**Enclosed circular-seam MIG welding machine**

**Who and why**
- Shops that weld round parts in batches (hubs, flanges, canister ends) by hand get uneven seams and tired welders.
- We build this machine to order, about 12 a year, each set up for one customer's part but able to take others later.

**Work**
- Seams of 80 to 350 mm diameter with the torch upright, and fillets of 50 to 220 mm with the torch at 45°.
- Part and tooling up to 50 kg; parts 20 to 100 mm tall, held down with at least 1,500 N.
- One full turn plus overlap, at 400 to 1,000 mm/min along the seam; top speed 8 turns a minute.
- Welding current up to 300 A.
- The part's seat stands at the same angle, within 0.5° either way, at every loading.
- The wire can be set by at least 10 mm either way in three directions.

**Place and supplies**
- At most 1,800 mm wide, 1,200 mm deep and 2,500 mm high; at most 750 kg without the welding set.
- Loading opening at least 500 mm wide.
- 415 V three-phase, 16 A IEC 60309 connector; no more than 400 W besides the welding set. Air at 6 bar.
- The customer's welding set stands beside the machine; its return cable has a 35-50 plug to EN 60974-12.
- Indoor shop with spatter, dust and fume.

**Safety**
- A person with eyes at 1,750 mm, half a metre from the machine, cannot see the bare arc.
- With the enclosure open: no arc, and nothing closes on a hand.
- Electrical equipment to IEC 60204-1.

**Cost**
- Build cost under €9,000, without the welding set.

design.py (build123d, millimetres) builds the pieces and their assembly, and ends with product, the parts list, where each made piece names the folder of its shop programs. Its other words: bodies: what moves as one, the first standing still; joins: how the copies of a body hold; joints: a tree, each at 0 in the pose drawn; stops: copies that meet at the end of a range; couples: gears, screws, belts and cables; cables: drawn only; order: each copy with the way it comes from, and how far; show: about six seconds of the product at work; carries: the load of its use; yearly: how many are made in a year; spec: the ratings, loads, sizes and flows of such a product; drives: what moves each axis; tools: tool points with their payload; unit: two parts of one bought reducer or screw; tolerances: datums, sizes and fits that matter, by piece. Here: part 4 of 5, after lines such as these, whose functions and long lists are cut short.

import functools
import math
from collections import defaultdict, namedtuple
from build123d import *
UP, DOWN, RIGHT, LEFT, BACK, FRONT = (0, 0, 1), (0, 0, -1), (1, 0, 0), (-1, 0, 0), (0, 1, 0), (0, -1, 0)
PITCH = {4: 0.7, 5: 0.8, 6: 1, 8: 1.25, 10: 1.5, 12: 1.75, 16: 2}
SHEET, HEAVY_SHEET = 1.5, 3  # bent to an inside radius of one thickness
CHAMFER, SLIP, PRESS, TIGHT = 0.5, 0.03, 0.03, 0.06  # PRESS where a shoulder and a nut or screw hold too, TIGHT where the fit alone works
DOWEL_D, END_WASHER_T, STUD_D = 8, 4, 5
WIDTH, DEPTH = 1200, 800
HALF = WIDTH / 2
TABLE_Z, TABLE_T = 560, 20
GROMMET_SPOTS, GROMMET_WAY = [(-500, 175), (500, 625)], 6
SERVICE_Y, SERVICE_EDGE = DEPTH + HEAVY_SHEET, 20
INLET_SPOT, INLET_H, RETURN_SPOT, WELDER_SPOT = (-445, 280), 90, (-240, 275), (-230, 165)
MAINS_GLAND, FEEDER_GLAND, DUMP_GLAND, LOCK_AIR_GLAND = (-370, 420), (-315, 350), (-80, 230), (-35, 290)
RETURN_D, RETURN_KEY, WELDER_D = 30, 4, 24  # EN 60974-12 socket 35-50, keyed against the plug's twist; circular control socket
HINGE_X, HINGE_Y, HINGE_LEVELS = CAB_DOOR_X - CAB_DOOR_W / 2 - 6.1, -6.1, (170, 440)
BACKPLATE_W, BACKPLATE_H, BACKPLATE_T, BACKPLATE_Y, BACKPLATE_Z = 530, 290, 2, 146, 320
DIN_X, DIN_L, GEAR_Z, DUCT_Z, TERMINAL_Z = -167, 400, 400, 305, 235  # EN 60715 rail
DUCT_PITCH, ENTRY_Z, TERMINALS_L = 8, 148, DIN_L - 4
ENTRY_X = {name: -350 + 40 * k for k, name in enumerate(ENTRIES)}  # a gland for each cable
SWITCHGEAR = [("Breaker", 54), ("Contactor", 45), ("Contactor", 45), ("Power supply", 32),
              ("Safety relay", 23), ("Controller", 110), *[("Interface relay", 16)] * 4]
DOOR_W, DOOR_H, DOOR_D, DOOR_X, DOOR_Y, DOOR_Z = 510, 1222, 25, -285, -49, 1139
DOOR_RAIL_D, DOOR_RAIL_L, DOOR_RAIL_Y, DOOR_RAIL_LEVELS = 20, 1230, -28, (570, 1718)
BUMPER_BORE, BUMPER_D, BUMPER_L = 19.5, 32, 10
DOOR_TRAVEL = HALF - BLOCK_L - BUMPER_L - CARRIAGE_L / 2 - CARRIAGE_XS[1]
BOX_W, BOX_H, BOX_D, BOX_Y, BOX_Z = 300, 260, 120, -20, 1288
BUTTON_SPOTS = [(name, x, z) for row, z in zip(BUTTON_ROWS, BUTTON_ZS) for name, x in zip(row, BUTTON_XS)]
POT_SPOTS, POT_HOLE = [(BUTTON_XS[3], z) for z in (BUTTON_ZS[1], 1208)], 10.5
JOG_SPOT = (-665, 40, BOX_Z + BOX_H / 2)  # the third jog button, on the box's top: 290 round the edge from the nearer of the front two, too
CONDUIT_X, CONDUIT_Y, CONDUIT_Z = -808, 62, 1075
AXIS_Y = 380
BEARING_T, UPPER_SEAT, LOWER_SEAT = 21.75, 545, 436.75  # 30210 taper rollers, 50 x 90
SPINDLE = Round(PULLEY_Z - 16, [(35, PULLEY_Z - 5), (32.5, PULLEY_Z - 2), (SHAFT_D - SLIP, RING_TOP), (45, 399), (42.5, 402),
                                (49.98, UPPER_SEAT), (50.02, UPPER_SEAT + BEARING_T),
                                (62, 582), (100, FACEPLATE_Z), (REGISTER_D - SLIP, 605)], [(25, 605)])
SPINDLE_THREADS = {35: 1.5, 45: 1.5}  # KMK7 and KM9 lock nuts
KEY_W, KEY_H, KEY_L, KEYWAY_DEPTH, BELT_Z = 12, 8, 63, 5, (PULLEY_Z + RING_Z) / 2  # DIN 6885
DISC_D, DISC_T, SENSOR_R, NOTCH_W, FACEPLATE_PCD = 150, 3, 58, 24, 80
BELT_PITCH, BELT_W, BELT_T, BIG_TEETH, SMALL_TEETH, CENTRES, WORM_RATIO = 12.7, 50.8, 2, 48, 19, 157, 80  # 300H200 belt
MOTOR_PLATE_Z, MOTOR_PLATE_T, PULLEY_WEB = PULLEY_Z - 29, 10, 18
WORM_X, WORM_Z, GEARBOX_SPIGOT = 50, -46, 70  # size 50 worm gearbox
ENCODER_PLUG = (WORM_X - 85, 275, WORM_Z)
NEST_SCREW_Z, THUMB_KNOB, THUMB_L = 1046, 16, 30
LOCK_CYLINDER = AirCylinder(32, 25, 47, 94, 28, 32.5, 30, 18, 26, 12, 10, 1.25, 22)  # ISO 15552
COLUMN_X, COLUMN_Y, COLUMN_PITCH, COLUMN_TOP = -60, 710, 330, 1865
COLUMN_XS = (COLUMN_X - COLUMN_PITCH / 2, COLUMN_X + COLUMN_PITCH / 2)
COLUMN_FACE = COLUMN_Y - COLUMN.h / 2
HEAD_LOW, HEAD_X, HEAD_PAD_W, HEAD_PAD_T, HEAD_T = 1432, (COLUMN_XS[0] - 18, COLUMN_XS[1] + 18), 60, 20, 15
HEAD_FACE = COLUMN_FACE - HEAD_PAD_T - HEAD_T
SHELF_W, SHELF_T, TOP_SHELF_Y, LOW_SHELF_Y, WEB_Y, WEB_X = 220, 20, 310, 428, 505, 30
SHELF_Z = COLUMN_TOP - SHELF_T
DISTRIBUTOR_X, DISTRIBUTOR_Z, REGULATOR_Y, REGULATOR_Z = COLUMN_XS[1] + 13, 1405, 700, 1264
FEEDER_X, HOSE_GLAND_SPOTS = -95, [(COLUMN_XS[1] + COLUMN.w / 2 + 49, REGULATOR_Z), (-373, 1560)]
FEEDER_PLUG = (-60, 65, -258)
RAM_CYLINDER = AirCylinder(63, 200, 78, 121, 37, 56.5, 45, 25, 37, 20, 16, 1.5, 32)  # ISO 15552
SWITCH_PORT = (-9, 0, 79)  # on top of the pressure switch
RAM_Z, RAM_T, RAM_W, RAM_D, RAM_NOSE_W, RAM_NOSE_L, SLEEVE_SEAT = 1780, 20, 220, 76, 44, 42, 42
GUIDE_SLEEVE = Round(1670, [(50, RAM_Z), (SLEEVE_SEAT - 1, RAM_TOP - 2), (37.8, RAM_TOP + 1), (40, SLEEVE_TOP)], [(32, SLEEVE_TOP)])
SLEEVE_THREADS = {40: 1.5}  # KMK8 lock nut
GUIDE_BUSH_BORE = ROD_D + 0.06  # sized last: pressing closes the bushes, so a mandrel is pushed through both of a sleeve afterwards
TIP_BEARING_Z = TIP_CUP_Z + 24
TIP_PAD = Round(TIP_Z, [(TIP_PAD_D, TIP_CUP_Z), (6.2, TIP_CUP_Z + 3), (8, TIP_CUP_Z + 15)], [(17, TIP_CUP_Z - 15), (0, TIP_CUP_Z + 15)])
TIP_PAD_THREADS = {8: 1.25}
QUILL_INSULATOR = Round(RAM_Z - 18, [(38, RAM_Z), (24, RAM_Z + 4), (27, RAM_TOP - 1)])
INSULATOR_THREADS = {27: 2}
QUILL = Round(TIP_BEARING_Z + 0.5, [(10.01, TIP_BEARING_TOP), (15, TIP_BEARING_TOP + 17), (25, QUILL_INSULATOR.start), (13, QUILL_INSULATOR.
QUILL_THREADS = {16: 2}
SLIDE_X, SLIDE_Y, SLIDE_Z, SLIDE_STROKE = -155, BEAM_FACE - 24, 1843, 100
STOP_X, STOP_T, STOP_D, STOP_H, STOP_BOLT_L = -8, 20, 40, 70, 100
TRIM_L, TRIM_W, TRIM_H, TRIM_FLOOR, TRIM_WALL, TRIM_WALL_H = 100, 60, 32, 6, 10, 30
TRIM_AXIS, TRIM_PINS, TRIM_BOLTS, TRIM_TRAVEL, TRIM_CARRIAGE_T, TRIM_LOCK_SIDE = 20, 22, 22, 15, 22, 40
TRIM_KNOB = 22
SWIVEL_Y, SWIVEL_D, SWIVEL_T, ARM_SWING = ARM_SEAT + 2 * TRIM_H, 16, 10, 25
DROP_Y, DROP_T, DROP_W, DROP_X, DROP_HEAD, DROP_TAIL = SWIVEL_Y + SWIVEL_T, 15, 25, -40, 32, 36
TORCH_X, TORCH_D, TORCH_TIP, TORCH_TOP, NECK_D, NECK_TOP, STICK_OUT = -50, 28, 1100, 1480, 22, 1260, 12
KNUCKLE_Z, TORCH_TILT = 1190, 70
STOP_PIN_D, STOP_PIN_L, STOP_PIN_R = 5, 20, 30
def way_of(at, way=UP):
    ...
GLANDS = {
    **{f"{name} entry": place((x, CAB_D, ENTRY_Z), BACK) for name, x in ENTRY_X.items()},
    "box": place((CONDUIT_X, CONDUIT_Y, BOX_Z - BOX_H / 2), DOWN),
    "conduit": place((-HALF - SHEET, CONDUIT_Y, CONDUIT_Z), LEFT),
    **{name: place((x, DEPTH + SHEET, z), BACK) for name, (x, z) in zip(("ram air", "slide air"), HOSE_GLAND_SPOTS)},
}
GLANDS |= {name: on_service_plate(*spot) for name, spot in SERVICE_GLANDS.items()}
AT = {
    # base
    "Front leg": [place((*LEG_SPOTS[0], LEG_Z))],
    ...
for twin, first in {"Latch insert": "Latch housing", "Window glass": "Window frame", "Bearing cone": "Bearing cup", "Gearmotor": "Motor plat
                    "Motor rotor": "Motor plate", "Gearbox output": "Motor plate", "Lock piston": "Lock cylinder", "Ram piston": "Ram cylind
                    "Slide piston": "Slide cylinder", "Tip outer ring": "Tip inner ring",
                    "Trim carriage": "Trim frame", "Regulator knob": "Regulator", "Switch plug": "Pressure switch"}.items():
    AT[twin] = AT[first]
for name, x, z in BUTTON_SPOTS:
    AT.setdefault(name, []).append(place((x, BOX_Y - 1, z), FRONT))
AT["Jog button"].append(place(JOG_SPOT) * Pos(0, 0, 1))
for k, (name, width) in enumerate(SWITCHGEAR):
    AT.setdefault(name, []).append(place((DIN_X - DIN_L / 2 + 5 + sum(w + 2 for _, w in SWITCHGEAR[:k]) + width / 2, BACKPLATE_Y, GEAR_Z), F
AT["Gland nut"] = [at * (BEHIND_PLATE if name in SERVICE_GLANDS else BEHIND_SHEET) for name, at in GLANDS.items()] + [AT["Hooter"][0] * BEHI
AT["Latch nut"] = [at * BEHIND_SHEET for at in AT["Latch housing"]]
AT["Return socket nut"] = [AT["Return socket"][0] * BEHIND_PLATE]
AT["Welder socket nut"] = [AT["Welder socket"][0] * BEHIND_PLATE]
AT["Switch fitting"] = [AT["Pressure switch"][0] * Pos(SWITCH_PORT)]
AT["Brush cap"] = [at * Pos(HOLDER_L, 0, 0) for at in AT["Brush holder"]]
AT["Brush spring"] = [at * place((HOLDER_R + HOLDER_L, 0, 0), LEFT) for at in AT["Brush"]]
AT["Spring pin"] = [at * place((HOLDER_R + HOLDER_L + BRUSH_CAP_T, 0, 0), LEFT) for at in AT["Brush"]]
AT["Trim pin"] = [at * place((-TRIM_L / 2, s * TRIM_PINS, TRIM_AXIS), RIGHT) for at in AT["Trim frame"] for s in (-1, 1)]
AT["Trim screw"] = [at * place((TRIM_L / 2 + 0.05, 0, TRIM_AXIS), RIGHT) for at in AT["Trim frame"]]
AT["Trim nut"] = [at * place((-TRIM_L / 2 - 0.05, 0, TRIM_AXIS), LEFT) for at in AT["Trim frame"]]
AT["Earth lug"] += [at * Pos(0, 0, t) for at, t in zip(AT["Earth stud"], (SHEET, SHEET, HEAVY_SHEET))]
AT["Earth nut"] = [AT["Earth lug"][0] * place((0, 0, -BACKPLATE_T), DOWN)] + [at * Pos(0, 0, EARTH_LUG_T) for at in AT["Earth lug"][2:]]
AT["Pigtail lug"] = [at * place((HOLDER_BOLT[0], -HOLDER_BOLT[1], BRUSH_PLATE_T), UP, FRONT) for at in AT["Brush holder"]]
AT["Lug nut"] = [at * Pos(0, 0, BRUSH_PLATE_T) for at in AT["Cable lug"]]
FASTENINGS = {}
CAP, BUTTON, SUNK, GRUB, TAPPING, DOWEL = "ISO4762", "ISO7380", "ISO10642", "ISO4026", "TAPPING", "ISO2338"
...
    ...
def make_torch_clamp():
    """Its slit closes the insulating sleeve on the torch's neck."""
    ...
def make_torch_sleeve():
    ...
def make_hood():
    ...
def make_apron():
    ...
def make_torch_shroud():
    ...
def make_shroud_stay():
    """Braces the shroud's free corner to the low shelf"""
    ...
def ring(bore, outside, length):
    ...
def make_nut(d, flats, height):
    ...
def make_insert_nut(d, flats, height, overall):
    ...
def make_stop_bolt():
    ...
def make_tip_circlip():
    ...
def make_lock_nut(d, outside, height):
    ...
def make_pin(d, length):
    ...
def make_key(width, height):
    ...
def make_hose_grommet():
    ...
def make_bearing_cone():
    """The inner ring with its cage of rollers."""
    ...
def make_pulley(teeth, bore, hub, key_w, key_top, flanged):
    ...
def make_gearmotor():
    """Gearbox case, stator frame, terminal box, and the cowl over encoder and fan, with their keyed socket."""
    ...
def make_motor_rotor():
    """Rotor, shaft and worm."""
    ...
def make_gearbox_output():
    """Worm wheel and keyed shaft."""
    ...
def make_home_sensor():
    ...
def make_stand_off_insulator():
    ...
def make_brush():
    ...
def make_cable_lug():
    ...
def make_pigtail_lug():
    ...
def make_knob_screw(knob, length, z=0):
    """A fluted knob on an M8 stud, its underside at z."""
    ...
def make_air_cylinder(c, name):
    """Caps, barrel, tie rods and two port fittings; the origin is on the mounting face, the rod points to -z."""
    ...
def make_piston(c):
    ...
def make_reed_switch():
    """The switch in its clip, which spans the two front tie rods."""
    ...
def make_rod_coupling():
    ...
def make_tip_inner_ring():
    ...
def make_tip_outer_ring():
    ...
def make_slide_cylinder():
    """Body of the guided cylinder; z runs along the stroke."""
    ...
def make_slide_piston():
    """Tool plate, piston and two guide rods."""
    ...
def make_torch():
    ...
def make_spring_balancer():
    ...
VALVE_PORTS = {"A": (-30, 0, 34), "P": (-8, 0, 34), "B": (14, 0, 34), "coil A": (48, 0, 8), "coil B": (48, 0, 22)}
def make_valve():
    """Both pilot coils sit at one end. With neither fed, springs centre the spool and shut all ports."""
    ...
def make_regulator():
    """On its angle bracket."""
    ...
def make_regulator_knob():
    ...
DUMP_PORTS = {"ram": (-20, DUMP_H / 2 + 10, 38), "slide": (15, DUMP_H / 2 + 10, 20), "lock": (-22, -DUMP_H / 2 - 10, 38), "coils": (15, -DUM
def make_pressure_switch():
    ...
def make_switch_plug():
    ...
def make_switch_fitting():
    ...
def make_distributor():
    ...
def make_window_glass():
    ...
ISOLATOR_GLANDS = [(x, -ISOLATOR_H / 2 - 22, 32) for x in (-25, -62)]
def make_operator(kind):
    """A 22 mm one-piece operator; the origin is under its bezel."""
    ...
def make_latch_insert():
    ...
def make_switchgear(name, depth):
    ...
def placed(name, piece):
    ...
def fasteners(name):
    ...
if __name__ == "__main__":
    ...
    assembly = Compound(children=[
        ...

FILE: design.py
        AT["Motor plate"][0] * make_motor_plate(),  # Motor plate-1
        AT["Motor key"][0] * make_key(8, 7),  # Motor key-1
        AT["Motor pulley"][0] * make_pulley(SMALL_TEETH, 25 + SLIP, 50, 8, 15.5, flanged=True),  # Motor pulley-1
        *placed("End washer", ring(10.5, 28, END_WASHER_T)),  # End washer
        *placed("Plate washer", ring(10.5, 20, 2)),  # Plate washer
        AT["Home sensor"][0] * make_home_sensor(),  # Home sensor-1
        *placed("Sensor nut", make_nut(12, 18, 6)),  # Sensor nut
        *placed("Stand-off insulator", make_stand_off_insulator()),  # Stand-off insulator
        AT["Brush plate"][0] * make_brush_plate(),  # Brush plate-1
        *placed("Brush holder", make_brush_holder()),  # Brush holder
        *placed("Brush cap", make_brush_cap()),  # Brush cap
        *placed("Brush", make_brush()),  # Brush
        AT["Cable lug"][0] * make_cable_lug(),  # Cable lug-1
        AT["Faceplate"][0] * make_faceplate(),  # Faceplate-1
        AT["Spatter skirt"][0] * make_spatter_skirt(),  # Spatter skirt-1
        AT["Centring plug"][0] * make_centring_plug(),  # Centring plug-1
        AT["Stool foot"][0] * make_stool_foot(),  # Stool foot-1
        *placed("Stool cheek", make_stool_cheek()),  # Stool cheek
        *placed("Stool rib", make_stool_rib()),  # Stool rib
        AT["Stool top"][0] * make_stool_top(),  # Stool top-1
        AT["Fixture stem"][0] * make_fixture_stem(),  # Fixture stem-1
        AT["Fixture nest"][0] * make_fixture_nest(),  # Fixture nest-1
        AT["Thumb screw"][0] * make_knob_screw(THUMB_KNOB, THUMB_L, THUMB_L),  # Thumb screw-1
        AT["Lock base"][0] * make_lock_base(),  # Lock base-1
        AT["Lock bracket"][0] * make_lock_bracket(),  # Lock bracket-1
        AT["Lock guide"][0] * make_lock_guide(),  # Lock guide-1
        AT["Lock pin"][0] * make_lock_pin(),  # Lock pin-1
        AT["Lock rod nut"][0] * make_nut(10, 16, 5),  # Lock rod nut-1
        AT["Lock cylinder"][0] * make_air_cylinder(LOCK_CYLINDER, "Lock cylinder"),  # Lock cylinder-1
        AT["Lock cover"][0] * make_lock_cover(),  # Lock cover-1
        AT["Datum plate"][0] * make_datum_plate(),  # Datum plate-1
        AT["Gauge foot"][0] * make_gauge_foot(),  # Gauge foot-1
        AT["Gauge post"][0] * make_gauge_post(),  # Gauge post-1
        AT["Column foot"][0] * make_column_foot(),  # Column foot-1
        AT["Left column post"][0] * make_left_column_post(),  # Left column post-1
        AT["Right column post"][0] * make_right_column_post(),  # Right column post-1
        *placed("Column crossbar", make_column_crossbar()),  # Column crossbar
        *placed("Column gusset", make_column_gusset()),  # Column gusset
        *placed("Column cap", make_column_cap()),  # Column cap
        *placed("Head pad", make_head_pad()),  # Head pad
        AT["Gallows pole"][0] * make_gallows_pole(),  # Gallows pole-1
        AT["Gallows arm"][0] * make_gallows_arm(),  # Gallows arm-1
        AT["Spring balancer"][0] * make_spring_balancer(),  # Spring balancer-1
        AT["Head plate"][0] * make_head_plate(),  # Head plate-1
        AT["Top shelf"][0] * make_top_shelf(),  # Top shelf-1
        AT["Low shelf"][0] * make_low_shelf(),  # Low shelf-1
        *placed("Head web", make_head_web()),  # Head web
        *placed("Hose grommet", make_hose_grommet()),  # Hose grommet
        *placed("Distributor", make_distributor()),  # Distributor
        AT["Regulator"][0] * make_regulator(),  # Regulator-1
        *placed("Valve", make_valve()),  # Valve
        AT["Pressure switch"][0] * make_pressure_switch(),  # Pressure switch-1
        AT["Cylinder riser"][0] * make_cylinder_riser(),  # Cylinder riser-1
        AT["Ram cylinder"][0] * make_air_cylinder(RAM_CYLINDER, "Ram cylinder"),  # Ram cylinder-1
        *placed("Reed switch", make_reed_switch()),  # Reed switch
        AT["Rod coupling"][0] * make_rod_coupling(),  # Rod coupling-1
        AT["Ram rod nut"][0] * make_nut(16, 24, 8),  # Ram rod nut-1
        *placed("Guide rod", make_guide_rod()),  # Guide rod
        AT["Ram plate"][0] * make_ram_plate(),  # Ram plate-1
        *placed("Guide sleeve", make_guide_sleeve()),  # Guide sleeve
        *placed("Guide bush", ring(GUIDE_BUSH_BORE, 32 + TIGHT, 32)),  # Guide bush
        *placed("Sleeve nut", make_lock_nut(40, 58, 11)),  # Sleeve nut
        AT["Quill insulator"][0] * make_quill_insulator(),  # Quill insulator-1
        AT["Quill"][0] * make_quill(),  # Quill-1
        AT["Tip inner ring"][0] * make_tip_inner_ring(),  # Tip inner ring-1
        AT["Tip washer"][0] * ring(5.3, 15, 1.2),  # Tip washer-1
        AT["Tip circlip"][0] * make_tip_circlip(),  # Tip circlip-1
        AT["Tip cup"][0] * make_tip_cup(),  # Tip cup-1
        AT["Slide beam"][0] * make_slide_beam(),  # Slide beam-1
        AT["Slide cylinder"][0] * make_slide_cylinder(),  # Slide cylinder-1
        AT["Hanger"][0] * make_hanger(),  # Hanger-1
        AT["Stop block"][0] * make_stop_block(),  # Stop block-1
        AT["Stop bolt"][0] * make_stop_bolt(),  # Stop bolt-1
        AT["Stop nut"][0] * make_nut(10, 16, 8.4),  # Stop nut-1
        *placed("Trim frame", make_trim_frame()),  # Trim frame
        AT["Trim arm"][0] * make_trim_arm(),  # Trim arm-1
        AT["Swivel"][0] * make_swivel(),  # Swivel-1
        *placed("Swivel stop pin", make_pin(STOP_PIN_D, STOP_PIN_L)),  # Swivel stop pin
        *placed("Swivel washer", ring(10.5, 28, END_WASHER_T)),  # Swivel washer
        AT["Drop arm"][0] * make_drop_arm(),  # Drop arm-1
        AT["Torch clamp"][0] * make_torch_clamp(),  # Torch clamp-1
        AT["Tilt stop pin"][0] * make_pin(STOP_PIN_D, STOP_PIN_L),  # Tilt stop pin-1
        AT["Torch sleeve"][0] * make_torch_sleeve(),  # Torch sleeve-1
        AT["Torch"][0] * make_torch(),  # Torch-1
        AT["Hood"][0] * make_hood(),  # Hood-1
        AT["Apron"][0] * make_apron(),  # Apron-1
        AT["Torch shroud"][0] * make_torch_shroud(),  # Torch shroud-1
        AT["Shroud stay"][0] * make_shroud_stay(),  # Shroud stay-1
        *placed("Latch insert", make_latch_insert()),  # Latch insert

        AT["Window glass"][0] * make_window_glass(),  # Window glass-1
        *placed("Bearing cone", make_bearing_cone()),  # Bearing cone
        AT["Gearmotor"][0] * make_gearmotor(),  # Gearmotor-1
        AT["Motor rotor"][0] * make_motor_rotor(),  # Motor rotor-1
        AT["Gearbox output"][0] * make_gearbox_output(),  # Gearbox output-1
        AT["Lock piston"][0] * make_piston(LOCK_CYLINDER),  # Lock piston-1
        AT["Ram piston"][0] * make_piston(RAM_CYLINDER),  # Ram piston-1
        AT["Slide piston"][0] * make_slide_piston(),  # Slide piston-1
        AT["Tip outer ring"][0] * make_tip_outer_ring(),  # Tip outer ring-1
        AT["Tip pad"][0] * make_tip_pad(),  # Tip pad-1
        *placed("Trim carriage", make_trim_carriage()),  # Trim carriage
        AT["Regulator knob"][0] * make_regulator_knob(),  # Regulator knob-1
        AT["Switch plug"][0] * make_switch_plug(),  # Switch plug-1
        AT["Switch fitting"][0] * make_switch_fitting(),  # Switch fitting-1
        AT["Emergency stop"][0] * make_operator("mushroom"),  # Emergency stop-1
        AT["Fault lamp"][0] * make_operator("lamp"),  # Fault lamp-1
        *placed("Selector", make_operator("selector")),  # Selector
        AT["Start button"][0] * make_operator("push"),  # Start button-1
        *placed("Jog button", make_operator("push")),  # Jog button
        AT["Stop button"][0] * make_operator("push"),  # Stop button-1
        AT["Breaker"][0] * make_switchgear("Breaker", 75),  # Breaker-1
        *placed("Contactor", make_switchgear("Contactor", 90)),  # Contactor
        AT["Power supply"][0] * make_switchgear("Power supply", 105),  # Power supply-1
        AT["Safety relay"][0] * make_switchgear("Safety relay", 115),  # Safety relay-1
        AT["Controller"][0] * make_switchgear("Controller", 75),  # Controller-1
        *placed("Interface relay", make_switchgear("Interface relay", 70)),  # Interface relay
        *placed("Gland nut", make_nut(20, 26, 5)),  # Gland nut
        *placed("Latch nut", make_nut(22, 27, 5)),  # Latch nut
        *placed("Brush spring", make_brush_spring()),  # Brush spring
        *placed("Spring pin", make_pin(DOWEL_D, 16)),  # Spring pin
        *placed("Trim pin", make_pin(DOWEL_D, TRIM_L)),  # Trim pin
        *placed("Trim screw", make_knob_screw(TRIM_KNOB, TRIM_L + 10)),  # Trim screw
        *placed("Trim nut", make_insert_nut(8, 13, 6.8, 9.2)),  # Trim nut
        *placed("Earth nut", make_nut(5, 8, 4.7)),  # Earth nut
        *placed("Pigtail lug", make_pigtail_lug()),  # Pigtail lug
        AT["Lug nut"][0] * make_insert_nut(8, 13, 6.8, 9.2),  # Lug nut-1
        *fasteners("Table screw"),  # Table screw
        *fasteners("Front cover screw"),  # Front cover screw
        *fasteners("Side cover screw"),  # Side cover screw
        *fasteners("Rear cover screw"),  # Rear cover screw
        *fasteners("Service plate screw"),  # Service plate screw
        *fasteners("Air unit screw"),  # Air unit screw
        *fasteners("Dump valve screw"),  # Dump valve screw
        *fasteners("Inlet screw"),  # Inlet screw
        *fasteners("Isolator screw"),  # Isolator screw
        *fasteners("Hinge stop screw"),  # Hinge stop screw
        *fasteners("Backplate screw"),  # Backplate screw
        *fasteners("Switchgear screw"),  # Switchgear screw
        *fasteners("Earth screw"),  # Earth screw
        *fasteners("Cam screw"),  # Cam screw
        *fasteners("Guard screw"),  # Guard screw
        *fasteners("Side panel screw"),  # Side panel screw
        *fasteners("Rear panel screw"),  # Rear panel screw
        *fasteners("Front panel screw"),  # Front panel screw
        *fasteners("Fan screw"),  # Fan screw
        *fasteners("Feeder screw"),  # Feeder screw
        *fasteners("Jamb screw"),  # Jamb screw
        *fasteners("Door switch screw"),  # Door switch screw
        *fasteners("Rail block screw"),  # Rail block screw
        *fasteners("Rail set screw"),  # Rail set screw
        *fasteners("Door screw"),  # Door screw
        *fasteners("Window screw"),  # Window screw
        *fasteners("Box screw"),  # Box screw
        *fasteners("Lid screw"),  # Lid screw
        *fasteners("Housing screw"),  # Housing screw
        *fasteners("Faceplate screw"),  # Faceplate screw
        *fasteners("Faceplate dowel"),  # Faceplate dowel
        *fasteners("Ring set screw"),  # Ring set screw
        *fasteners("Skirt screw"),  # Skirt screw
        *fasteners("Fixture screw"),  # Fixture screw
        *fasteners("Stem screw"),  # Stem screw
        *fasteners("Brush plate screw"),  # Brush plate screw
        *fasteners("Holder screw"),  # Holder screw
        *fasteners("Brush cap screw"),  # Brush cap screw
        *fasteners("Lug screw"),  # Lug screw
        *fasteners("Gearbox screw"),  # Gearbox screw
        *fasteners("Motor plate screw"),  # Motor plate screw
        *fasteners("Pulley screw"),  # Pulley screw
        *fasteners("Lock base screw"),  # Lock base screw
        *fasteners("Lock guide screw"),  # Lock guide screw
        *fasteners("Lock cylinder screw"),  # Lock cylinder screw
        *fasteners("Lock cover screw"),  # Lock cover screw
        *fasteners("Datum screw"),  # Datum screw
        *fasteners("Gauge screw"),  # Gauge screw
        *fasteners("Column screw"),  # Column screw
        *fasteners("Column dowel"),  # Column dowel
        *fasteners("Head screw"),  # Head screw
        *fasteners("Head dowel"),  # Head dowel
        *fasteners("Balancer screw"),  # Balancer screw
        *fasteners("Distributor screw"),  # Distributor screw
        *fasteners("Regulator screw"),  # Regulator screw
        *fasteners("Valve screw"),  # Valve screw
        *fasteners("Cylinder screw"),  # Cylinder screw
        *fasteners("Rod screw"),  # Rod screw
        *fasteners("Coupling screw"),  # Coupling screw
        *fasteners("Tip screw"),  # Tip screw
        *fasteners("Beam screw"),  # Beam screw
        *fasteners("Slide screw"),  # Slide screw
        *fasteners("Hanger screw"),  # Hanger screw
        *fasteners("Stop block screw"),  # Stop block screw
        *fasteners("Trim lock screw"),  # Trim lock screw
        *fasteners("Trim frame screw"),  # Trim frame screw
        *fasteners("Trim arm screw"),  # Trim arm screw
        *fasteners("Swivel disc screw"),  # Swivel disc screw
        *fasteners("Swivel screw"),  # Swivel screw
        *fasteners("Tilt screw"),  # Tilt screw
        *fasteners("Clamp screw"),  # Clamp screw
        *fasteners("Apron screw"),  # Apron screw
        *fasteners("Stay screw"),  # Stay screw
        *fasteners("Hood screw"),  # Hood screw
    ])


# ======== The product

STEEL, PANEL, C45, ALUMINIUM, BRASS, LAMINATE = "mild steel S235", "steel DC01", "steel C45", "aluminium 6061-T6", "brass C360", "phenolic laminate"
BEIGE, PALE, GREY, DARK, BLACK = "#cfc9b2 paint", "#d9dad8 paint", "#bfbeb6 paint", "#3d3b38 paint", "blackened steel"
ZINC, BLACK_PLASTIC, GREY_PLASTIC, RED, BLUE = "zinc steel", "black plastic", "light grey plastic", "#d22a2a plastic", "#2f6fd0 plastic"

BASE_FRAME = ["Front leg", "Hinge leg", "Leg", "Foot plate", "Front rail", "Rear rail", "Side rail", "Cross rail", "Upright", "Table pad", "Motor pillar", "Hinge pin"]
GUARD_FRAME = ["Left front post", "Right front post", "Rear post", "Guard side rail", "Guard rear rail", "Sill", "Header", "Guard tab"]
COLUMN_FRAME = ["Column foot", "Left column post", "Right column post", "Column crossbar", "Column gusset", "Column cap", "Head pad", "Gallows pole", "Gallows arm"]
HEAD_FRAME = ["Head plate", "Top shelf", "Low shelf", "Head web"]
STOOL = ["Stool foot", "Stool cheek", "Stool rib", "Stool top", "Fixture stem"]
MADE = [
    (STEEL, PALE, BASE_FRAME + COLUMN_FRAME + HEAD_FRAME + ["Datum plate"]),
    (STEEL, BEIGE, GUARD_FRAME + ["Window frame", "Painted rail block"]),
    (STEEL, GREY, ["Hinge socket", "Box spacer", "Box stiffener", "Motor plate"]),
    (STEEL, DARK, ["Table"]),
    (STEEL, BLACK, STOOL + ["Rail block", "Spindle housing", "Spatter skirt", "Home disc", "Lock base", "Lock bracket", "Gauge foot", "Gauge post",
                            "Cylinder riser", "Ram plate", "Guide sleeve", "Slide beam", "Hanger", "Stop block", "Drop arm", "Torch clamp"]),
    ("cast iron", BLACK, ["Lock guide"]),
    (C45, BLACK, ["Faceplate", "Centring plug", "Fixture nest", "Lock pin", "Quill", "Tip cup", "Swivel"]),
    (C45, "steel", ["Spindle", "Seal sleeve"]),
    ("hardened shaft steel", "chrome", ["Door rail", "Guide rod"]),
    (PANEL, BEIGE, ["Front cover", "Side cover", "Left cover", "Rear cover", "Service plate", "Left panel", "Right panel", "Front panel", "Sill strip",
                    "Door", "Door lap strip", "Door jamb", "Window retainer", "Button box", "Box lid", "Hood", "Apron", "Torch shroud", "Shroud stay"]),
    (PANEL, "#a3a094 paint", ["Rear panel"]),
    (PANEL, PALE, ["Cabinet", "Latch keeper", "Floor pan"]),
    (PANEL, GREY, ["Cabinet door"]),
    ("galvanised steel DX51D", ZINC, ["Backplate"]),
    (ALUMINIUM, "black anodised aluminium", ["Trim frame", "Trim carriage", "Trim arm"]),
    (BRASS, "brass", ["Brush holder", "Brush cap"]),
    ("brass C260", "brass", ["Lock cover"]),
    ("phosphor bronze", "bronze", ["Contact ring"]),
    ("copper", "copper", ["Brush plate"]),
    (LAMINATE, "#6b4226 plastic", ["Insulating ring", "Insulating bush", "Quill insulator", "Torch sleeve"]),
    ("silicone", "black rubber", ["Window gasket"]),
    ("stainless steel 304", "stainless steel", ["Brush spring", "Tip pad"]),
]


def thread(male, d, pitch, start, end):
    """start and end: points, or levels on the z axis."""
    start, end = ([0, 0, p] if isinstance(p, (int, float)) else list(p) for p in (start, end))
    return {"male": male, "d": d, "pitch": pitch, "from": start, "to": end}


def turned_threads(shape, pitches):
    levels = [0] + [end - shape.start for _, end in shape.outside]
    return [thread(True, d, pitches[d], levels[k], levels[k + 1]) for k, (d, _) in enumerate(shape.outside) if d in pitches]


def unit(what, material, finish, grams, *threads):
    return {"bought": what, "material": material, "finish": finish, "grams": grams, **({"threads": list(threads)} if threads else {})}


GEARMOTOR = "worm gearbox 80:1 size 50 with motor 415 V 180 W 1400 rpm, 1024-line encoder, thermistor and separately fed cooling"
RAM_UNIT = "air cylinder ISO 15552 63 x 200, cushioned, with throttles and two pilot check valves with hand release"
SLIDE_UNIT = "guided air cylinder 32 x 100 with throttles and two reed switches"
LOCK_UNIT = "air cylinder ISO 15552 32 x 25 with throttles and two reed switches"
REGULATOR = "pressure regulator G1/4, 0.5 to 8 bar, with bracket"
ROLLER_BEARING, TIP_BEARING, LATCH = "taper roller bearing 30210", "double-row ball bearing 3200-2Z with high-temperature grease", "quarter-turn latch for a double-bit key, with friction spring"
BUTTON_THREAD = thread(True, 22, 1, 0, -16)
PIECES = {name: {"folder": name.lower().replace(" ", "_"), "material": material, "finish": finish} for material, finish, names in MADE for name in names}
PIECES |= {name: {"bought": f"{f.standard} {'' if f.standard in (TAPPING, DOWEL) else 'M'}{f.d}x{f.length}", "finish": BLACK if f.standard in (CAP, GRUB) else ZINC}
           for name, f in FASTENINGS.items()}
PIECES |= {
    "Foot nut": {"bought": "ISO4035 M16"},
    "Sensor nut": {"bought": "ISO4035 M12x1"},
    "Trim nut": {"bought": "ISO7040 M8"},
    "Earth nut": {"bought": "ISO4032 M5"},
    "Standoff": {"bought": "STANDOFF M5x12"},
    "Earth stud": {"bought": "STUD M5x12"},
    "Lug nut": {"bought": "ISO7040 M8"},
    "Lock rod nut": {"bought": "ISO4035 M10x1.25"},
    "Ram rod nut": {"bought": "ISO4035 M16x1.5"},
    "Stop bolt": {"bought": f"ISO4017 M10x{STOP_BOLT_L}"},
    "Stop nut": {"bought": "ISO4032 M10"},
    "Plate washer": {"bought": "ISO7089 M10"},
    "Swivel stop pin": {"bought": f"ISO2338 {STOP_PIN_D}x{STOP_PIN_L}"},
    "Tilt stop pin": {"bought": f"ISO2338 {STOP_PIN_D}x{STOP_PIN_L}"},
    "Spring pin": {"bought": "ISO2338 8x16"},
    "Trim pin": {"bought": "ISO2338 8x100"},
    "End washer": unit("heavy hardened washer DIN 6340 10.5 x 28 x 4", "steel", BLACK, 17),
    "Housing washer": unit("heavy washer DIN 7349 10.5 x 25 x 4", "steel", ZINC, 13),
    "Tip washer": unit("large washer DIN 9021 5.3", "steel", ZINC, 1.5),
    "Tip circlip": unit("internal circlip DIN 472 30 x 1.2", "spring steel", BLACK, 2),
    "Sleeve nut": unit("self-locking shaft nut KMK8", "steel", "steel", 105, thread(False, 40, 1.5, 0, 11)),
    "Pigtail lug": unit("cable lug 16 mm2 for M5", "copper", "copper", 7),
    "Hose grommet": unit("open grommet 16", "rubber", "black rubber", 3),
    "Cable clip": unit("self-adhesive cable clip", "PA6", GREY_PLASTIC, 3),
    "Door magnet": unit("magnetic catch 40 N with floating poles", "PA6", GREY_PLASTIC, 45),
    "Earth lug": unit("earth ring lug M5 with toothed lock washer", "brass", "brass", 2),
    "Swivel washer": unit("heavy hardened washer DIN 6340 10.5 x 28 x 4", "steel", BLACK, 17),
    "Levelling foot": unit("levelling foot 100 x 100 with M16 stem", "cast iron", "#d6ccc0 paint", 1380, thread(True, 16, 2, 18, 80)),
    "Eye bolt": unit("lifting eye bolt DIN 580 M12", "steel", BLACK, 180, thread(True, 12, 1.75, 0, -19)),
    "Grommet": unit("two-way cable grommet 32", "rubber", "black rubber", 9),
    "Gland": unit("cable and conduit gland M20", "PA6", BLACK_PLASTIC, 10, thread(True, 20, 1.5, 0, -9)),
    "Gland nut": unit("gland lock nut M20x1.5", "PA6", BLACK_PLASTIC, 2, thread(False, 20, 1.5, 0, 5)),
    "Bearing cup": unit(ROLLER_BEARING, "steel", "steel", 180),
    "Bearing cone": unit(ROLLER_BEARING, "steel", "steel", 360),
    "Lip seal": unit("radial lip seal 62 x 90 x 10", "rubber NBR", "black rubber", 30),
    "Preload nut": unit("bearing lock nut KM9", "steel", "steel", 120, thread(False, 45, 1.5, 0, 10)),
    "Pulley nut": unit("self-locking shaft nut KMK7", "steel", "steel", 72, thread(False, 35, 1.5, 0, 9)),
    "Spindle key": unit(f"parallel key DIN 6885 12 x 8 x {KEY_L}", "steel", "steel", 45),
    "Motor key": unit(f"parallel key DIN 6885 8 x 7 x {KEY_L}", "steel", "steel", 27),
    "Spindle pulley": unit("timing pulley 48 H 200", "cast iron", BLACK, 6400),
    "Motor pulley": unit("timing pulley 19 H 200, flanged", "steel", BLACK, 1800),
    "Belt": unit("timing belt 300 H 200", "rubber CR", "black rubber", 170),
    "Gearmotor": unit(GEARMOTOR, "aluminium", "#35608f paint", 6200),
    "Motor rotor": unit(GEARMOTOR, "steel", "steel", 1700),
    "Gearbox output": unit(GEARMOTOR, "steel", "steel", 1700),
    "Home sensor": unit("inductive sensor M12 24 V, 4 mm range", "brass", "chrome", 30, thread(True, 12, 1, 0, -50)),
    "Stand-off insulator": unit("stand-off insulator M6 x 25 with metal stud and insert", "PBT-GF30", "#8a2b20 plastic", 15, thread(True, 6, 1, 0, 9), thread(False, 6, 1, -25, -15)),
    "Brush": unit("copper-graphite brush 25 x 20, 135 A", "copper graphite", "copper", 70),
    "Cable lug": unit("cable lug 50 mm2 for M8", "copper", "copper", 45),
    "Thumb screw": unit(f"thumb screw M8x{THUMB_L} with knob {THUMB_KNOB}", "steel", BLACK, 38, thread(True, 8, 1.25, THUMB_L, 0)),
    "Trim screw": unit("knob screw M8x110", "steel", BLACK, 85, thread(True, 8, 1.25, 0, -TRIM_L - 10)),
    "Ram cylinder": unit(RAM_UNIT, "aluminium", "aluminium", 2000),
    "Ram piston": unit(RAM_UNIT, "steel", "chrome", 1000, thread(True, 16, 1.5, -37, -69)),
    "Lock cylinder": unit(LOCK_UNIT, "aluminium", "aluminium", 420),
    "Lock piston": unit(LOCK_UNIT, "steel", "chrome", 160, thread(True, 10, 1.25, -26, -48)),
    "Slide cylinder": unit(SLIDE_UNIT, "aluminium", "aluminium", 1500),
    "Slide piston": unit(SLIDE_UNIT, "steel", "chrome", 1600),
    "Reed switch": unit("reed switch 24 V in tie-rod clip", "PA6", BLUE, 20),
    "Rod coupling": unit("floating rod coupling M16x1.5 with flange", "steel", BLACK, 600),
    "Guide bush": unit("oiled bronze bush 25 x 32 x 32", "sintered bronze", "bronze", 70),
    "Tip inner ring": unit(TIP_BEARING, "steel", "steel", 26),
    "Tip outer ring": unit(TIP_BEARING, "steel", "steel", 25),
    "Torch": unit("straight MIG machine torch 350 A, air cooled, with 1.2 m lead", "brass", "black paint", 1100),
    "Wire feeder": unit("wire feeder 42 V 60 W with its own speed controller, gas valve and Euro connector", "steel", DARK, 7000),
    "Spring balancer": unit("spring balancer 1 to 2 kg", "aluminium", "#b09c8a paint", 700),
    "Valve": unit("5/3 closed-centre solenoid valve G1/4, spring centred, two coils 24 V 2 W", "aluminium", "black paint", 190),
    "Dump valve": unit("two-channel monitored safety dump valve G1/4 with soft start, 24 V 4 W", "aluminium", "aluminium", 900),
    "Regulator": unit(REGULATOR, "aluminium", "aluminium", 150),
    "Regulator knob": unit(REGULATOR, "ABS", "#9c1420 plastic", 15),
    "Air unit": unit("filter-regulator-lubricator G1/4 with gauge and lockable venting shut-off", "aluminium", "aluminium", 1000),
    "Pressure switch": unit("pressure switch 1 to 10 bar 24 V", "aluminium", "#2f8fe0 paint", 280, thread(True, 12, 1, (26, 0, 27), (38, 0, 27)),
                            thread(False, 10, 1, SWITCH_PORT, Vector(SWITCH_PORT) - Vector(0, 0, 9))),
    "Switch fitting": unit("push-in fitting M10x1 for 4 mm hose", "brass", "brass", 25, thread(True, 10, 1, 0, -7)),
    "Switch plug": unit("keyed sensor plug M12", "PA6", BLACK_PLASTIC, 45, thread(False, 12, 1, (26, 0, 27), (38, 0, 27))),
    "Distributor": unit("sensor and valve distributor 24 V, eight keyed M8 sockets", "PA6", BLACK_PLASTIC, 110),
    "Door carriage": unit("linear ball bearing block SC20V", "aluminium", "aluminium", 140),
    "Door bumper": unit(f"buffer ring {BUMPER_BORE} x {BUMPER_D} x {BUMPER_L}", "rubber", "black rubber", 6),
    "Window glass": unit("welding filter glass 83 x 108, shade 14", "glass", "#22282a plastic", 68),
    "Door switch": unit("inductive safety switch 24 V, two channels, 8 mm range", "PA6", GREY_PLASTIC, 30),
    "Fume fan": unit("hooded fan 24 V 6 W", "PA6", "#a89888 plastic", 400),
    "Hooter": unit("panel buzzer 24 V 1 W", "PA6", "#b5aa9c plastic", 50, thread(True, 20, 1.5, 0, -20)),
    "Mains inlet": unit("enclosed wall inlet IEC 60309 415 V 16 A, five poles, with gland", "PA6", RED, 280),
    "Return socket": unit("insulated, keyed welding socket 35-50, 400 A", "brass", BLACK_PLASTIC, 150, thread(True, RETURN_D, 1.5, -HEAVY_SHEET, -32)),
    "Return socket nut": unit("panel nut M30x1.5", "brass", "brass", 60, thread(False, RETURN_D, 1.5, 0, 10)),
    "Welder socket": unit("keyed circular panel socket, 12 poles", "zinc", ZINC, 45, thread(True, WELDER_D, 1.5, 0, -25)),
    "Welder socket nut": unit("panel nut M24x1.5", "brass", ZINC, 13, thread(False, WELDER_D, 1.5, 0, 5)),
    "Emergency stop": unit("emergency stop button 22 mm, 2 NC", "PA6", RED, 45, BUTTON_THREAD),
    "Fault lamp": unit("pilot lamp 22 mm 24 V 0.5 W", "PA6", RED, 25, BUTTON_THREAD),
    "Selector": unit("selector switch 22 mm", "PA6", BLACK_PLASTIC, 30, BUTTON_THREAD),
    "Start button": unit("green push button 22 mm", "PA6", "#117a3d plastic", 28, BUTTON_THREAD),
    "Jog button": unit("black push button 22 mm", "PA6", BLACK_PLASTIC, 28, BUTTON_THREAD),
    "Stop button": unit("red push button 22 mm", "PA6", RED, 28, BUTTON_THREAD),
    "Button nut": unit("panel nut M22x1", "PA6", BLACK_PLASTIC, 2, thread(False, 22, 1, 0, 6)),
    "Red legend plate": unit("red legend plate 42 x 54", "ABS", "#ee5555 plastic", 2),
    "Blue legend plate": unit("blue legend plate 42 x 54", "ABS", "#4a68c8 plastic", 2),
    "Potentiometer": unit("potentiometer 10k with knob", "PA6", "dark grey plastic", 20, thread(True, 10, 0.75, 0, -10)),
    "Potentiometer nut": unit("panel nut M10x0.75", "steel", ZINC, 2, thread(False, 10, 0.75, 0, 3)),
    "Latch housing": unit(LATCH, "zinc", "chrome", 40, thread(True, 22, 1.5, 0, -18)),
    "Latch insert": unit(LATCH, "zinc", "black paint", 22),
    "Latch cam": unit("ramped latch cam 27", "steel", ZINC, 16),
    "Latch nut": unit("panel nut M22x1.5", "steel", ZINC, 10, thread(False, 22, 1.5, 0, 5)),
    "DIN rail": unit("top-hat DIN rail 35 x 7.5", "steel", ZINC, 165),
    "Wiring duct": unit("slotted wiring duct 30 x 50", "PVC", GREY_PLASTIC, 170),
    "Inverter": unit("closed-loop vector inverter 415 V 370 W with encoder input, torque limit and safe torque off", "PC-ABS V0", "dark grey plastic", 800),
    "Terminal strip": unit("terminal blocks with rail clip, shrouded mains terminals behind a partition, earth terminals and two electronic fuses 2 A", "PA6 V0", GREY_PLASTIC, 550),
    "Isolator": unit("isolator switch 415 V 16 A in an all-insulated enclosure, with lockable handle and two glands", "PC V0", GREY_PLASTIC, 450),
    "Breaker": unit("circuit breaker 415 V 6 A, three poles, with rail clip", "PA6 V0", "white plastic", 350),
    "Contactor": unit("contactor 9 A, coil 24 V, with rail clip", "PA6 V0", "dark grey plastic", 450),
    "Power supply": unit("power supply 24 V 5 A with rail clip", "aluminium", "aluminium", 450),
    "Safety relay": unit("configurable two-channel safety relay 24 V with mode and two-hand hold-to-run inputs, two separate pairs of safe outputs and rail clip", "PA6 V0", RED, 190),
    "Controller": unit("programmable controller 24 V, 24 in, 16 out, 2 analogue in with 10 V reference, 3 analogue out, with rail clip", "PC-ABS V0", "dark grey plastic", 480),
    "Interface relay": unit("interface relay 24 V with rail clip", "PA6 V0", BLUE, 70),
}
PIECES["Spindle"]["threads"] = turned_threads(SPINDLE, SPINDLE_THREADS)
PIECES["Guide sleeve"]["threads"] = turned_threads(GUIDE_SLEEVE, SLEEVE_THREADS)
PIECES["Quill"]["threads"] = turned_threads(QUILL, QUILL_THREADS)
PIECES["Quill insulator"]["threads"] = turned_threads(QUILL_INSULATOR, INSULATOR_THREADS)
PIECES["Tip pad"]["threads"] = turned_threads(TIP_PAD, TIP_PAD_THREADS)
for name, holes in DRILLED.items():
    for h in holes:
        if h.tap:
            PIECES[name].setdefault("threads", []).append(thread(False, h.tap, h.pitch, h.at, Vector(h.at) + Vector(h.along) * h.tap_depth))


def copies(*names):
    """A piece's name stands for all its copies."""
    return [copy for name in names for copy in ([f"{name}-{k + 1}" for k in range(len(AT[name]))] if name in AT else [name])]


def some(name, *numbers):
    return [f"{name}-{k}" for k in numbers]


def place_of(copy):
    name, _, number = copy.rpartition("-")
    return AT[name][int(number) - 1]


def point_on(copy, point=(0, 0, 0)):
    return tuple((place_of(copy) * Pos(point)).position)


def glands(piece, *names):
    """The copies of the glands, or of their nuts, by what they pass."""
    return some(piece, *[list(GLANDS).index(name) + 1 for name in names])


def at_gland(name, out=0):
    return tuple((GLANDS[name] * Pos(0, 0, out)).position)


def trim_screws(stage):
    return some("Trim frame screw", *range(4 * stage - 3, 4 * stage + 1))


def trim_base(stage):
    return [f"Trim frame-{stage}", *some("Trim pin", 2 * stage - 1, 2 * stage), *trim_screws(stage)]


TRIMS = [(1, "trim Y", "torch slide"), (2, "trim X", "trim Y"), (3, "trim Z", "trim X")]
LATCHES = [(1, "lower latch"), (2, "upper latch")]
BODIES = {
    "frame": ["Table-1"],  # also the brushes, which creep in as they wear, and the buttons and knobs of bought units
    "spindle": copies("Spindle", "Bearing cone", "Seal sleeve", "Preload nut", "Contact ring", "Spindle key", "Spindle pulley", "Home disc", "Pulley nut", "Faceplate",
                      "Spatter skirt", "Faceplate screw", "Skirt screw", *STOOL, "Centring plug", "Fixture screw", "Fixture nest", "Thumb screw",
                      "Faceplate dowel", "Ring set screw", "Stem screw", "End washer-4"),
    "worm wheel": copies("Gearbox output", "Motor key", "Motor pulley", "End washer-1", "Pulley screw"),
    "rotor": copies("Motor rotor"),
    "ram": copies("Ram piston", "Rod coupling", "Ram plate", "Guide sleeve", "Guide bush", "Quill", "Tip inner ring", "Coupling screw",
                  "Ram rod nut", "Sleeve nut", "Quill insulator", "Tip washer", "Tip screw"),
    "tip": copies("Tip outer ring", "Tip cup", "Tip circlip", "Tip pad"),
    "torch slide": copies("Slide piston", "Hanger", "Hanger screw", *trim_base(1)),
    "trim Y": copies("Trim carriage-1", "Trim lock screw-1", "Trim arm", "Trim arm screw", *trim_base(2)),
    "trim X": copies("Trim carriage-2", "Trim lock screw-2", *trim_base(3)),
    "trim Z": copies("Trim carriage-3", "Trim lock screw-3", "Swivel", "Swivel stop pin", "Swivel washer-1", "Swivel screw", "Swivel disc screw"),
    "drop arm": copies("Drop arm"),
    "torch": copies("Torch clamp", "Clamp screw", "Torch sleeve", "Torch", "Tilt stop pin", "Tilt screw", "Swivel washer-2"),
    **{f"{name} knob": [f"Trim screw-{k}", f"Trim nut-{k}"] for k, name, _ in TRIMS},
    "lock pin": copies("Lock piston", "Lock pin", "Lock rod nut"),
    "door": copies("Door", "Door lap strip", "Door carriage", "Door screw", "Window frame", "Window glass", "Window gasket", "Window retainer", "Window screw"),
    "cabinet door": copies("Cabinet door", "Hinge socket", "Latch housing", "Latch nut", "Earth stud-2", "Earth lug-4", "Earth nut-3"),
    **{name: [f"Latch insert-{k}", f"Latch cam-{k}", f"Cam screw-{k}"] for k, name in LATCHES},
}


def join(kind, first, *others):
    return [[a, b, kind] for a in copies(first) for b in copies(*others)]


def pairs(kind, firsts, seconds):
    return [[a, b, kind] for a, b in zip(copies(*firsts), copies(*seconds))]


POSTS = ["Left column post", "Right column post"]
JOINS = [
    # base frame, MIG welded
    *join("weld", "Front rail", "Front leg", "Hinge leg", "Upright"), *join("weld", "Rear rail", "Leg-1", "Leg-2"),
    *join("weld", "Side rail-1", "Hinge leg", "Leg-2"), *join("weld", "Side rail-2", "Hinge leg", "Leg-2", *some("Table pad", 1, 2)),
    *join("weld", "Side rail-3", "Front leg", "Leg-1"), *join("weld", "Side rail-4", "Front leg", "Leg-1", *some("Table pad", 3, 4)),
    *join("weld", "Front rail-1", *some("Cross rail", 1, 2)), *join("weld", "Rear rail-1", *some("Cross rail", 1, 2)),
    *join("weld", "Front rail-2", *some("Cross rail", 3, 4), *some("Table pad", 5, 7)), *join("weld", "Rear rail-2", *some("Cross rail", 3, 4), *some("Table pad", 6, 8)),
    *pairs("weld", ["Foot plate"], ["Front leg", "Hinge leg", "Leg"]), *pairs("weld", ["Motor pillar"], some("Cross rail", 1, 1, 2, 2)),
    *join("weld", "Cabinet", "Front rail-1", "Hinge leg", "Latch keeper"), *join("weld", "Hinge pin", "Hinge leg"), *join("weld", "Hinge socket", "Cabinet door"),
    *join("weld", "Floor pan", "Front rail-1", "Rear rail-1", *some("Side rail", 1, 3)),
    # guard frame, column, head, fixture and brackets, MIG welded
    *join("weld", "Left front post", "Sill", "Header", *some("Guard side rail", 1, 2)), *join("weld", "Right front post", "Sill", "Header", *some("Guard side rail", 3, 4)),
    *join("weld", "Rear post-1", "Guard rear rail", *some("Guard side rail", 1, 2)), *join("weld", "Rear post-2", "Guard rear rail", *some("Guard side rail", 3, 4)),
    *pairs("weld", ["Guard tab"], some("Guard side rail", 1, 1, 3, 3)),
    *join("weld", "Column foot", *POSTS, "Column gusset"), *join("weld", "Column crossbar", *POSTS), *pairs("weld", ["Head pad", "Column cap"], POSTS * 2),
    *pairs("weld", some("Column gusset", 1, 3, 2, 4), POSTS * 2), *join("weld", "Gallows pole", "Column crossbar-2", "Gallows arm"),
    *join("weld", "Head plate", "Top shelf", "Low shelf", "Head web"), *join("weld", "Head web", "Top shelf", "Low shelf"),
    *join("weld", "Stool foot", "Stool cheek", "Stool rib"), *pairs("weld", ["Stool rib"], ["Stool cheek"]), *join("weld", "Stool top", "Stool cheek"),
    *join("weld", "Lock bracket", "Lock base"), *join("weld", "Gauge post", "Gauge foot"),
    # lapped sheet, spot or stitch welded
    *join("weld", "Door", "Door lap strip", "Window frame"), *join("weld", "Torch shroud", "Apron", "Shroud stay"),
    # fits and clips
    *join("press", "Spindle housing", "Bearing cup", "Lip seal"), *join("press", "Spindle", "Bearing cone-1", "Faceplate dowel"),
    *join("press", "Centring plug", "Stool foot"), *join("press", "Fixture stem", "Stool top"),
    *pairs("press", ["Hose grommet"], ["Low shelf", "Top shelf"]), *join("glue", "Cable clip", "Right panel"), *pairs("press", ["Guide bush"], ["Guide sleeve"] * 2),
    *join("press", "Tip inner ring", "Quill"), *join("press", "Tip outer ring", "Tip cup"), *join("snap", "Tip circlip", "Tip cup"),
    *pairs("press", ["Earth stud"], ["Cabinet", "Cabinet door", "Service plate"]), *join("press", "Standoff", "Cabinet"),  # self-clinching
    # m6 pins in reamed holes; all but the dowels are set in retaining compound as well
    *pairs("press", ["Trim pin"], some("Trim frame", 1, 1, 2, 2, 3, 3)), *join("press", "Swivel stop pin", "Swivel"), *pairs("press", ["Spring pin"], ["Brush cap"]),

    *join("press", "Tilt stop pin", "Torch clamp"), *join("press", "Column dowel", "Table"), *pairs("press", ["Head dowel"], ["Head pad"]),
    *join("press", "Grommet", "Table"),
    *join("clamp", "Torch clamp", "Torch sleeve"), *join("clamp", "Torch sleeve", "Torch"),
    *join("snap", "Reed switch", "Ram cylinder"), *join("press", "Regulator knob", "Regulator"), *pairs("press", ["Door bumper"], ["Door rail"] * 2),
    *[[copy, "DIN rail-1", "snap"] for copy in copies(*dict(SWITCHGEAR))], *join("snap", "Terminal strip", "DIN rail-2"),
]


def joint(name, kind, on, moves, at, axis, **more):
    return {"name": name, "type": kind, "on": on, "moves": moves, "at": list(at), "axis": list(axis), **more}


CAB_DOOR_SWING = 145
JOINTS = [
    joint("spindle", "hinge", "frame", "spindle", (0, AXIS_Y, UPPER_SEAT), UP),
    joint("worm wheel", "hinge", "frame", "worm wheel", point_on("Gearmotor-1"), UP),
    joint("rotor", "hinge", "frame", "rotor", point_on("Gearmotor-1", (WORM_X, 0, WORM_Z)), BACK),
    joint("hold-down", "slide", "frame", "ram", (0, AXIS_Y, RAM_Z), DOWN, range=[0, RAM_CYLINDER.stroke]),
    joint("tip", "hinge", "ram", "tip", (0, AXIS_Y, TIP_BEARING_Z + 7), UP),
    joint("torch approach", "slide", "frame", "torch slide", (SLIDE_X, SLIDE_Y, SLIDE_Z), RIGHT, range=[-SLIDE_STROKE, 0]),
    *[joint(name, "slide", on, name, point_on(f"Trim frame-{k}", (0, 0, TRIM_AXIS)), way_of(AT["Trim screw"][k - 1]), range=[-TRIM_TRAVEL, TRIM_TRAVEL],
            holds_by=[f"Trim lock screw-{k}", f"Trim pin-{2 * k}"]) for k, name, on in TRIMS],
    *[joint(f"{name} knob", "hinge", on, f"{name} knob", point_on(f"Trim screw-{k}"), way_of(AT["Trim screw"][k - 1]),
            range=[-360 * TRIM_TRAVEL / PITCH[8], 360 * TRIM_TRAVEL / PITCH[8]]) for k, name, on in TRIMS],
    joint("torch reach", "hinge", "trim Z", "drop arm", point_on("Drop arm-1", (0, 0, DROP_T / 2)), BACK, range=[0, ARM_SWING], holds_by=["Drop arm-1", "Swivel-1"]),
    joint("torch angle", "hinge", "drop arm", "torch", (TORCH_X, DROP_Y + DROP_T / 2, KNUCKLE_Z), FRONT, range=[0, TORCH_TILT], holds_by=["Torch clamp-1", "Drop arm-1"]),
    joint("index lock", "slide", "frame", "lock pin", point_on("Lock guide-1"), LEFT, range=[0, LOCK_CYLINDER.stroke]),
    joint("door", "slide", "frame", "door", (DOOR_X, DOOR_RAIL_Y, DOOR_RAIL_LEVELS[1]), RIGHT, range=[0, DOOR_TRAVEL]),
    joint("cabinet door", "hinge", "frame", "cabinet door", (HINGE_X, HINGE_Y, HINGE_LEVELS[0]), DOWN, range=[0, CAB_DOOR_SWING],
          after={name: 90 for _, name in LATCHES}),
    *[joint(name, "hinge", "cabinet door", name, point_on(f"Latch housing-{k}"), BACK, range=[0, 90],
            holds_by=[f"Latch insert-{k}", f"Latch housing-{k}"]) for k, name in LATCHES],
]


def route(d, finish, *corners, bend=4):
    """A fixed cable or hose from corner to corner, bent to a radius of so many diameters."""
    points = [Vector(c) for c in corners]
    ways = [(b - a).normalized() for a, b in zip(points, points[1:])]
    through = [(points[0], ways[0])]
    for corner, come, go in zip(points[1:], ways, ways[1:]):
        back = bend * d * math.tan(math.radians(come.get_angle(go)) / 2)
        through += [(corner - come * back, come), (corner + go * back, go)]
    through.append((points[-1], ways[-1]))
    return {"d": d, "finish": finish, "through": [["frame", list(p), list(way)] for p, way in through]}


def from_terminals(name, d, back, *corners):
    """A cable from the terminal strip, out through its gland in the cabinet, and on as far back as given."""
    x = ENTRY_X[name]
    return route(d, SHEATH, (x, WIRING_Y, TERMINAL_Z - 23), (x, WIRING_Y, ENTRY_Z), (x, back, ENTRY_Z), *corners)


def port(valve, name, out=0):
    x, y, z = VALVE_PORTS[name]
    return point_on(f"Valve-{valve}", (x + out, y, z) if name in COILS else (x, y, z + out))


def cylinder_port(copy, c, rear, out=0):
    return point_on(copy, (0, c.square / 2 + 18 + out, c.length + c.stroke - c.cap / 2 if rear else c.cap / 2))


def dump_port(name, out=0):
    x, y, z = DUMP_PORTS[name]
    return point_on("Dump valve-1", (x, y + math.copysign(out, y), z))


def isolator_gland(k, out=0):
    return point_on("Isolator-1", Vector(ISOLATOR_GLANDS[k]) - Vector(0, out, 0))


def duct_slots(x):
    """The two slots of the wiring duct that lie nearest to x."""
    left = DIN_X + DUCT_PITCH * math.floor((x - DIN_X) / DUCT_PITCH)
    return left, left + DUCT_PITCH


def from_distributor(k, *corners):
    """A lead from socket k of the distributor, up beside the head plate to the level of its first corner."""
    x, y = DISTRIBUTOR_X + 22 + 5 * (k // 3), COLUMN_FACE - 6 - 6 * (k % 3)
    return route(4, SHEATH, (x, y, DISTRIBUTOR_Z + 25), (x, y, corners[0][2]), *corners)


def to_slide(k, lane, x, z, *corners):
    """A lead from socket k, tied along the top shelf and down the beam's back at x, clear of the torch lead's sweep."""
    rear, side, top = HEAD_FACE + 19 + 6 * lane, 20 - SHELF_W / 2 - 6 * lane, COLUMN_TOP + 9 + 5 * lane
    return from_distributor(k, (30, rear, COLUMN_TOP + 9), (side, rear, COLUMN_TOP + 9), (side, TOP_SHELF_Y + 3, top), (x, TOP_SHELF_Y + 3, top), (x, TOP_SHELF_Y + 3, z), *corners)


SHEATH, PAIR, HOSE, EARTH = "black rubber", ("#7a4424 plastic", "#2848a0 plastic"), "#2b56c4 plastic", "#7fb52a plastic"
(LEFT_X, LEFT_Y), (RIGHT_X, RIGHT_Y) = GROMMET_SPOTS
BUTTON_BACK, REAR, WALL_X, WIRING_Y = BOX_Y + 41, DEPTH + SHEET, HALF - 8, BACKPLATE_Y - 28
LOOM = (CONDUIT_X, CONDUIT_Y, BOX_Z - BOX_H / 2 + 25)
COILS = ("coil A", "coil B")
# The torch valve's hose is tied along the head plate, the top shelf's edge and the beam's back, clear of the torch lead's sweep
SLIDE_HOSE_WAY = [(HEAD_X[0] - 30, HEAD_FACE - 5, 1690), *[(-SHELF_W / 2 - 4, y, SHELF_Z + SHELF_T / 2) for y in (HEAD_FACE - 5, TOP_SHELF_Y + 9)],
                  *[(HOSE_GLAND_SPOTS[1][0], TOP_SHELF_Y + 9, z) for z in (SHELF_Z + SHELF_T / 2, 1705)], (HOSE_GLAND_SPOTS[1][0], 222, 1705)]
# Supply rails
#   415 V three-phase, 6 A: mains inlet, lockable isolator on the rear post, 5 x 1.5 "mains" cable, shrouded terminals, breaker; on to the inverter and the power supply,
#     which stay fed when the door opens. With the isolator off, nothing in the base or the cabinet carries mains.
#   24 V DC, 5 A: power supply. By one 2 A fuse, 1.5 A: controller, safety relay, sensors, lamp, fume fan, buzzer and the motor's fan.
#     By the other, 0.8 A: contactor coils and, through both contactors in series, the safe rail, which alone feeds the dump valve and all six valve coils.
#     The coils for ram down, torch in and lock pin in, and those of the weld-start and wire-feed relays, lie behind the safety relay's second pair of outputs as well.
#   42 V, 1.5 A, 6 A peak: from the welding set, by its own fuse and the welder socket, through both contactors, to the wire feeder and nothing else.
#   Welding, 350 A, from the welding set, which stands apart: feeder, torch lead, torch, work, fixture, spindle, contact ring, brushes,
#     their 16 mm2 pigtails, brush plate, 50 mm2 cable, return socket. Gas and wire enter at the feeder and run in the torch lead.
#   Air, 6 bar: air unit, dump valve; on to the torch and lock valves, and through the regulator to the hold-down valve.
# Loads and inputs
#   Spindle motor, 0.6 A: inverter, its torque limit set at the motor's rated torque; 4 x 1 screened "motor" cable. The worm holds, so there is no brake.
#   Encoder and thermistor: inverter, which holds the speed down to 0.3 rpm at the spindle and passes the count to the controller. Motor's fan, 0.3 A: 24 V.
#     All by the 12 x 0.25 screened "encoder" cable.
#   Home sensor: controller input; "home" cable. The notch's edge, always met forward at creep speed, zeroes the count; overlap and lock position are counted from it.
#   Hold-down and torch valves, two coils of 0.1 A each: controller outputs on the safe rail. Their reed switches and the pressure switch: inputs.
#     All by the 12 x 0.5 "head" cable and its distributor.
#   Lock valve, two coils: outputs on the safe rail. Its two reed switches: inputs; the spindle turns only while the pin is seen clear.
#     Fume fan and buzzer: interface relays. Door switch: safety relay. All by the 12 x 0.5 "table" cable and its distributor.
#   Dump valve, 0.2 A: safe rail; its two monitoring contacts: safety relay; 7 x 0.5 "dump valve" cable.
#   Buttons and lamp: controller. Potentiometers: its analogue inputs and their 10 V. Emergency stop, mode selector and jog buttons: safety relay.
#     All by the 25 x 0.25 "buttons" cable and the conduit.
#   Welding set: start by an interface relay in series with both contactors, voltage by 0 to 10 V, arc signal to an input; 12 x 0.5 "welder" cable and its socket.
#   Wire feeder: its own speed controller; run and gas by an interface relay, speed by 0 to 10 V; 7 x 1 "feeder" cable.
# Stop circuit
#   The emergency stop or an open door drops the safety relay. That opens both safe-torque-off channels of the inverter and both contactors:
#     arc and wire stop, the three valves spring to their closed centres and halt their cylinders where they are, and the dump valve vents the supply.
#     Should a spool stick, no air drives it, and the ram's check valves shut. The clamp holds until their hand release is pressed.
#   With the mode selector at set-up and the door open, the safety relay's first pair of outputs is in only while the top jog button and one of the front two are held:
#     with both hands there, the spindle can be jogged, and lock pin, ram and torch withdrawn. Its second pair is in only with the door shut, in every mode:
#     lock pin, ram and torch cannot close on a hand, and there is neither arc nor wire feed.
#   Earth: from the inlet to the service plate and the terminals; from these to frame, backplate, cabinet door and, in its cable, the motor.
CABLES = [
    from_terminals("buttons", 8, 215, (ENTRY_X["buttons"], 215, 260), (LEFT_X, LEFT_Y + GROMMET_WAY, 460), (LEFT_X, LEFT_Y + GROMMET_WAY, 660),
                   (-535, CONDUIT_Y, 900), (-535, CONDUIT_Y, CONDUIT_Z), at_gland("conduit", 25)),
    route(18, SHEATH, at_gland("conduit", 25), (CONDUIT_X, CONDUIT_Y, CONDUIT_Z), at_gland("box", 25), bend=3.2),
    route(8, SHEATH, at_gland("box", 25), LOOM),
    *[route(1.5, finish, (x + side, y, z), (x + side, CONDUIT_Y, z), LOOM)
      for x, y, z in [(x, BUTTON_BACK, z) for _, x, z in BUTTON_SPOTS] + [(x, BOX_Y + 24, z) for x, z in POT_SPOTS] for side, finish in zip((-3, 3), PAIR)],
    *[route(1.5, finish, *[(JOG_SPOT[0] + side, JOG_SPOT[1], JOG_SPOT[2] - down) for down in (41, 78)], LOOM) for side, finish in zip((-3, 3), PAIR)],
    route(9, SHEATH, *[point_on("Mains inlet-1", (0, INLET_H / 2 + up, 30)) for up in (22, 160)], isolator_gland(0, 80), isolator_gland(0)),
    from_terminals("mains", 9, 600, at_gland("mains", -140), at_gland("mains", 65), (MAINS_GLAND[0], SERVICE_Y + 65, 560), isolator_gland(1, 80), isolator_gland(1)),
    from_terminals("feeder", 8, 660, at_gland("feeder", -140), at_gland("feeder", 65), (FEEDER_GLAND[0], SERVICE_Y + 65, 1000),
                   point_on("Wire feeder-1", Vector(FEEDER_PLUG) - Vector(0, 0, 90)), point_on("Wire feeder-1", FEEDER_PLUG)),
    from_terminals("welder", 8, 640, *[point_on("Welder socket-1", (0, 0, z)) for z in (-70, -25)]),
    from_terminals("dump valve", 6, 560, (ENTRY_X["dump valve"], 620, 200), at_gland("dump valve", -70), at_gland("dump valve", 55), dump_port("coils", 40), dump_port("coils")),
    from_terminals("head", 8, COLUMN_Y + GROMMET_WAY, *[(COLUMN_XS[1], COLUMN_Y + GROMMET_WAY, z) for z in (ENTRY_Z, 700)],
                   (DISTRIBUTOR_X, COLUMN_Y + 8, DISTRIBUTOR_Z), point_on("Distributor-1")),
    from_terminals("encoder", 8, AXIS_Y + ENCODER_PLUG[1], (20, AXIS_Y + ENCODER_PLUG[1], MOTOR_PLATE_Z + WORM_Z), point_on("Gearmotor-1", ENCODER_PLUG)),
    from_terminals("motor", 9, 530, (20, 530, MOTOR_PLATE_Z + WORM_Z), point_on("Gearmotor-1", (WORM_X - 100, 150, WORM_Z))),
    from_terminals("home", 6, 280, (SENSOR_R, AXIS_Y, ENTRY_Z), point_on("Home sensor-1", (0, 0, -62))),
    from_terminals("table", 8, 230, (RIGHT_X, 230, ENTRY_Z), (RIGHT_X, RIGHT_Y - GROMMET_WAY, ENTRY_Z), (RIGHT_X, RIGHT_Y - GROMMET_WAY, TABLE_Z + 64),
                   point_on("Distributor-2", (30, -8, 64)), point_on("Distributor-2", (30, -8, 28))),
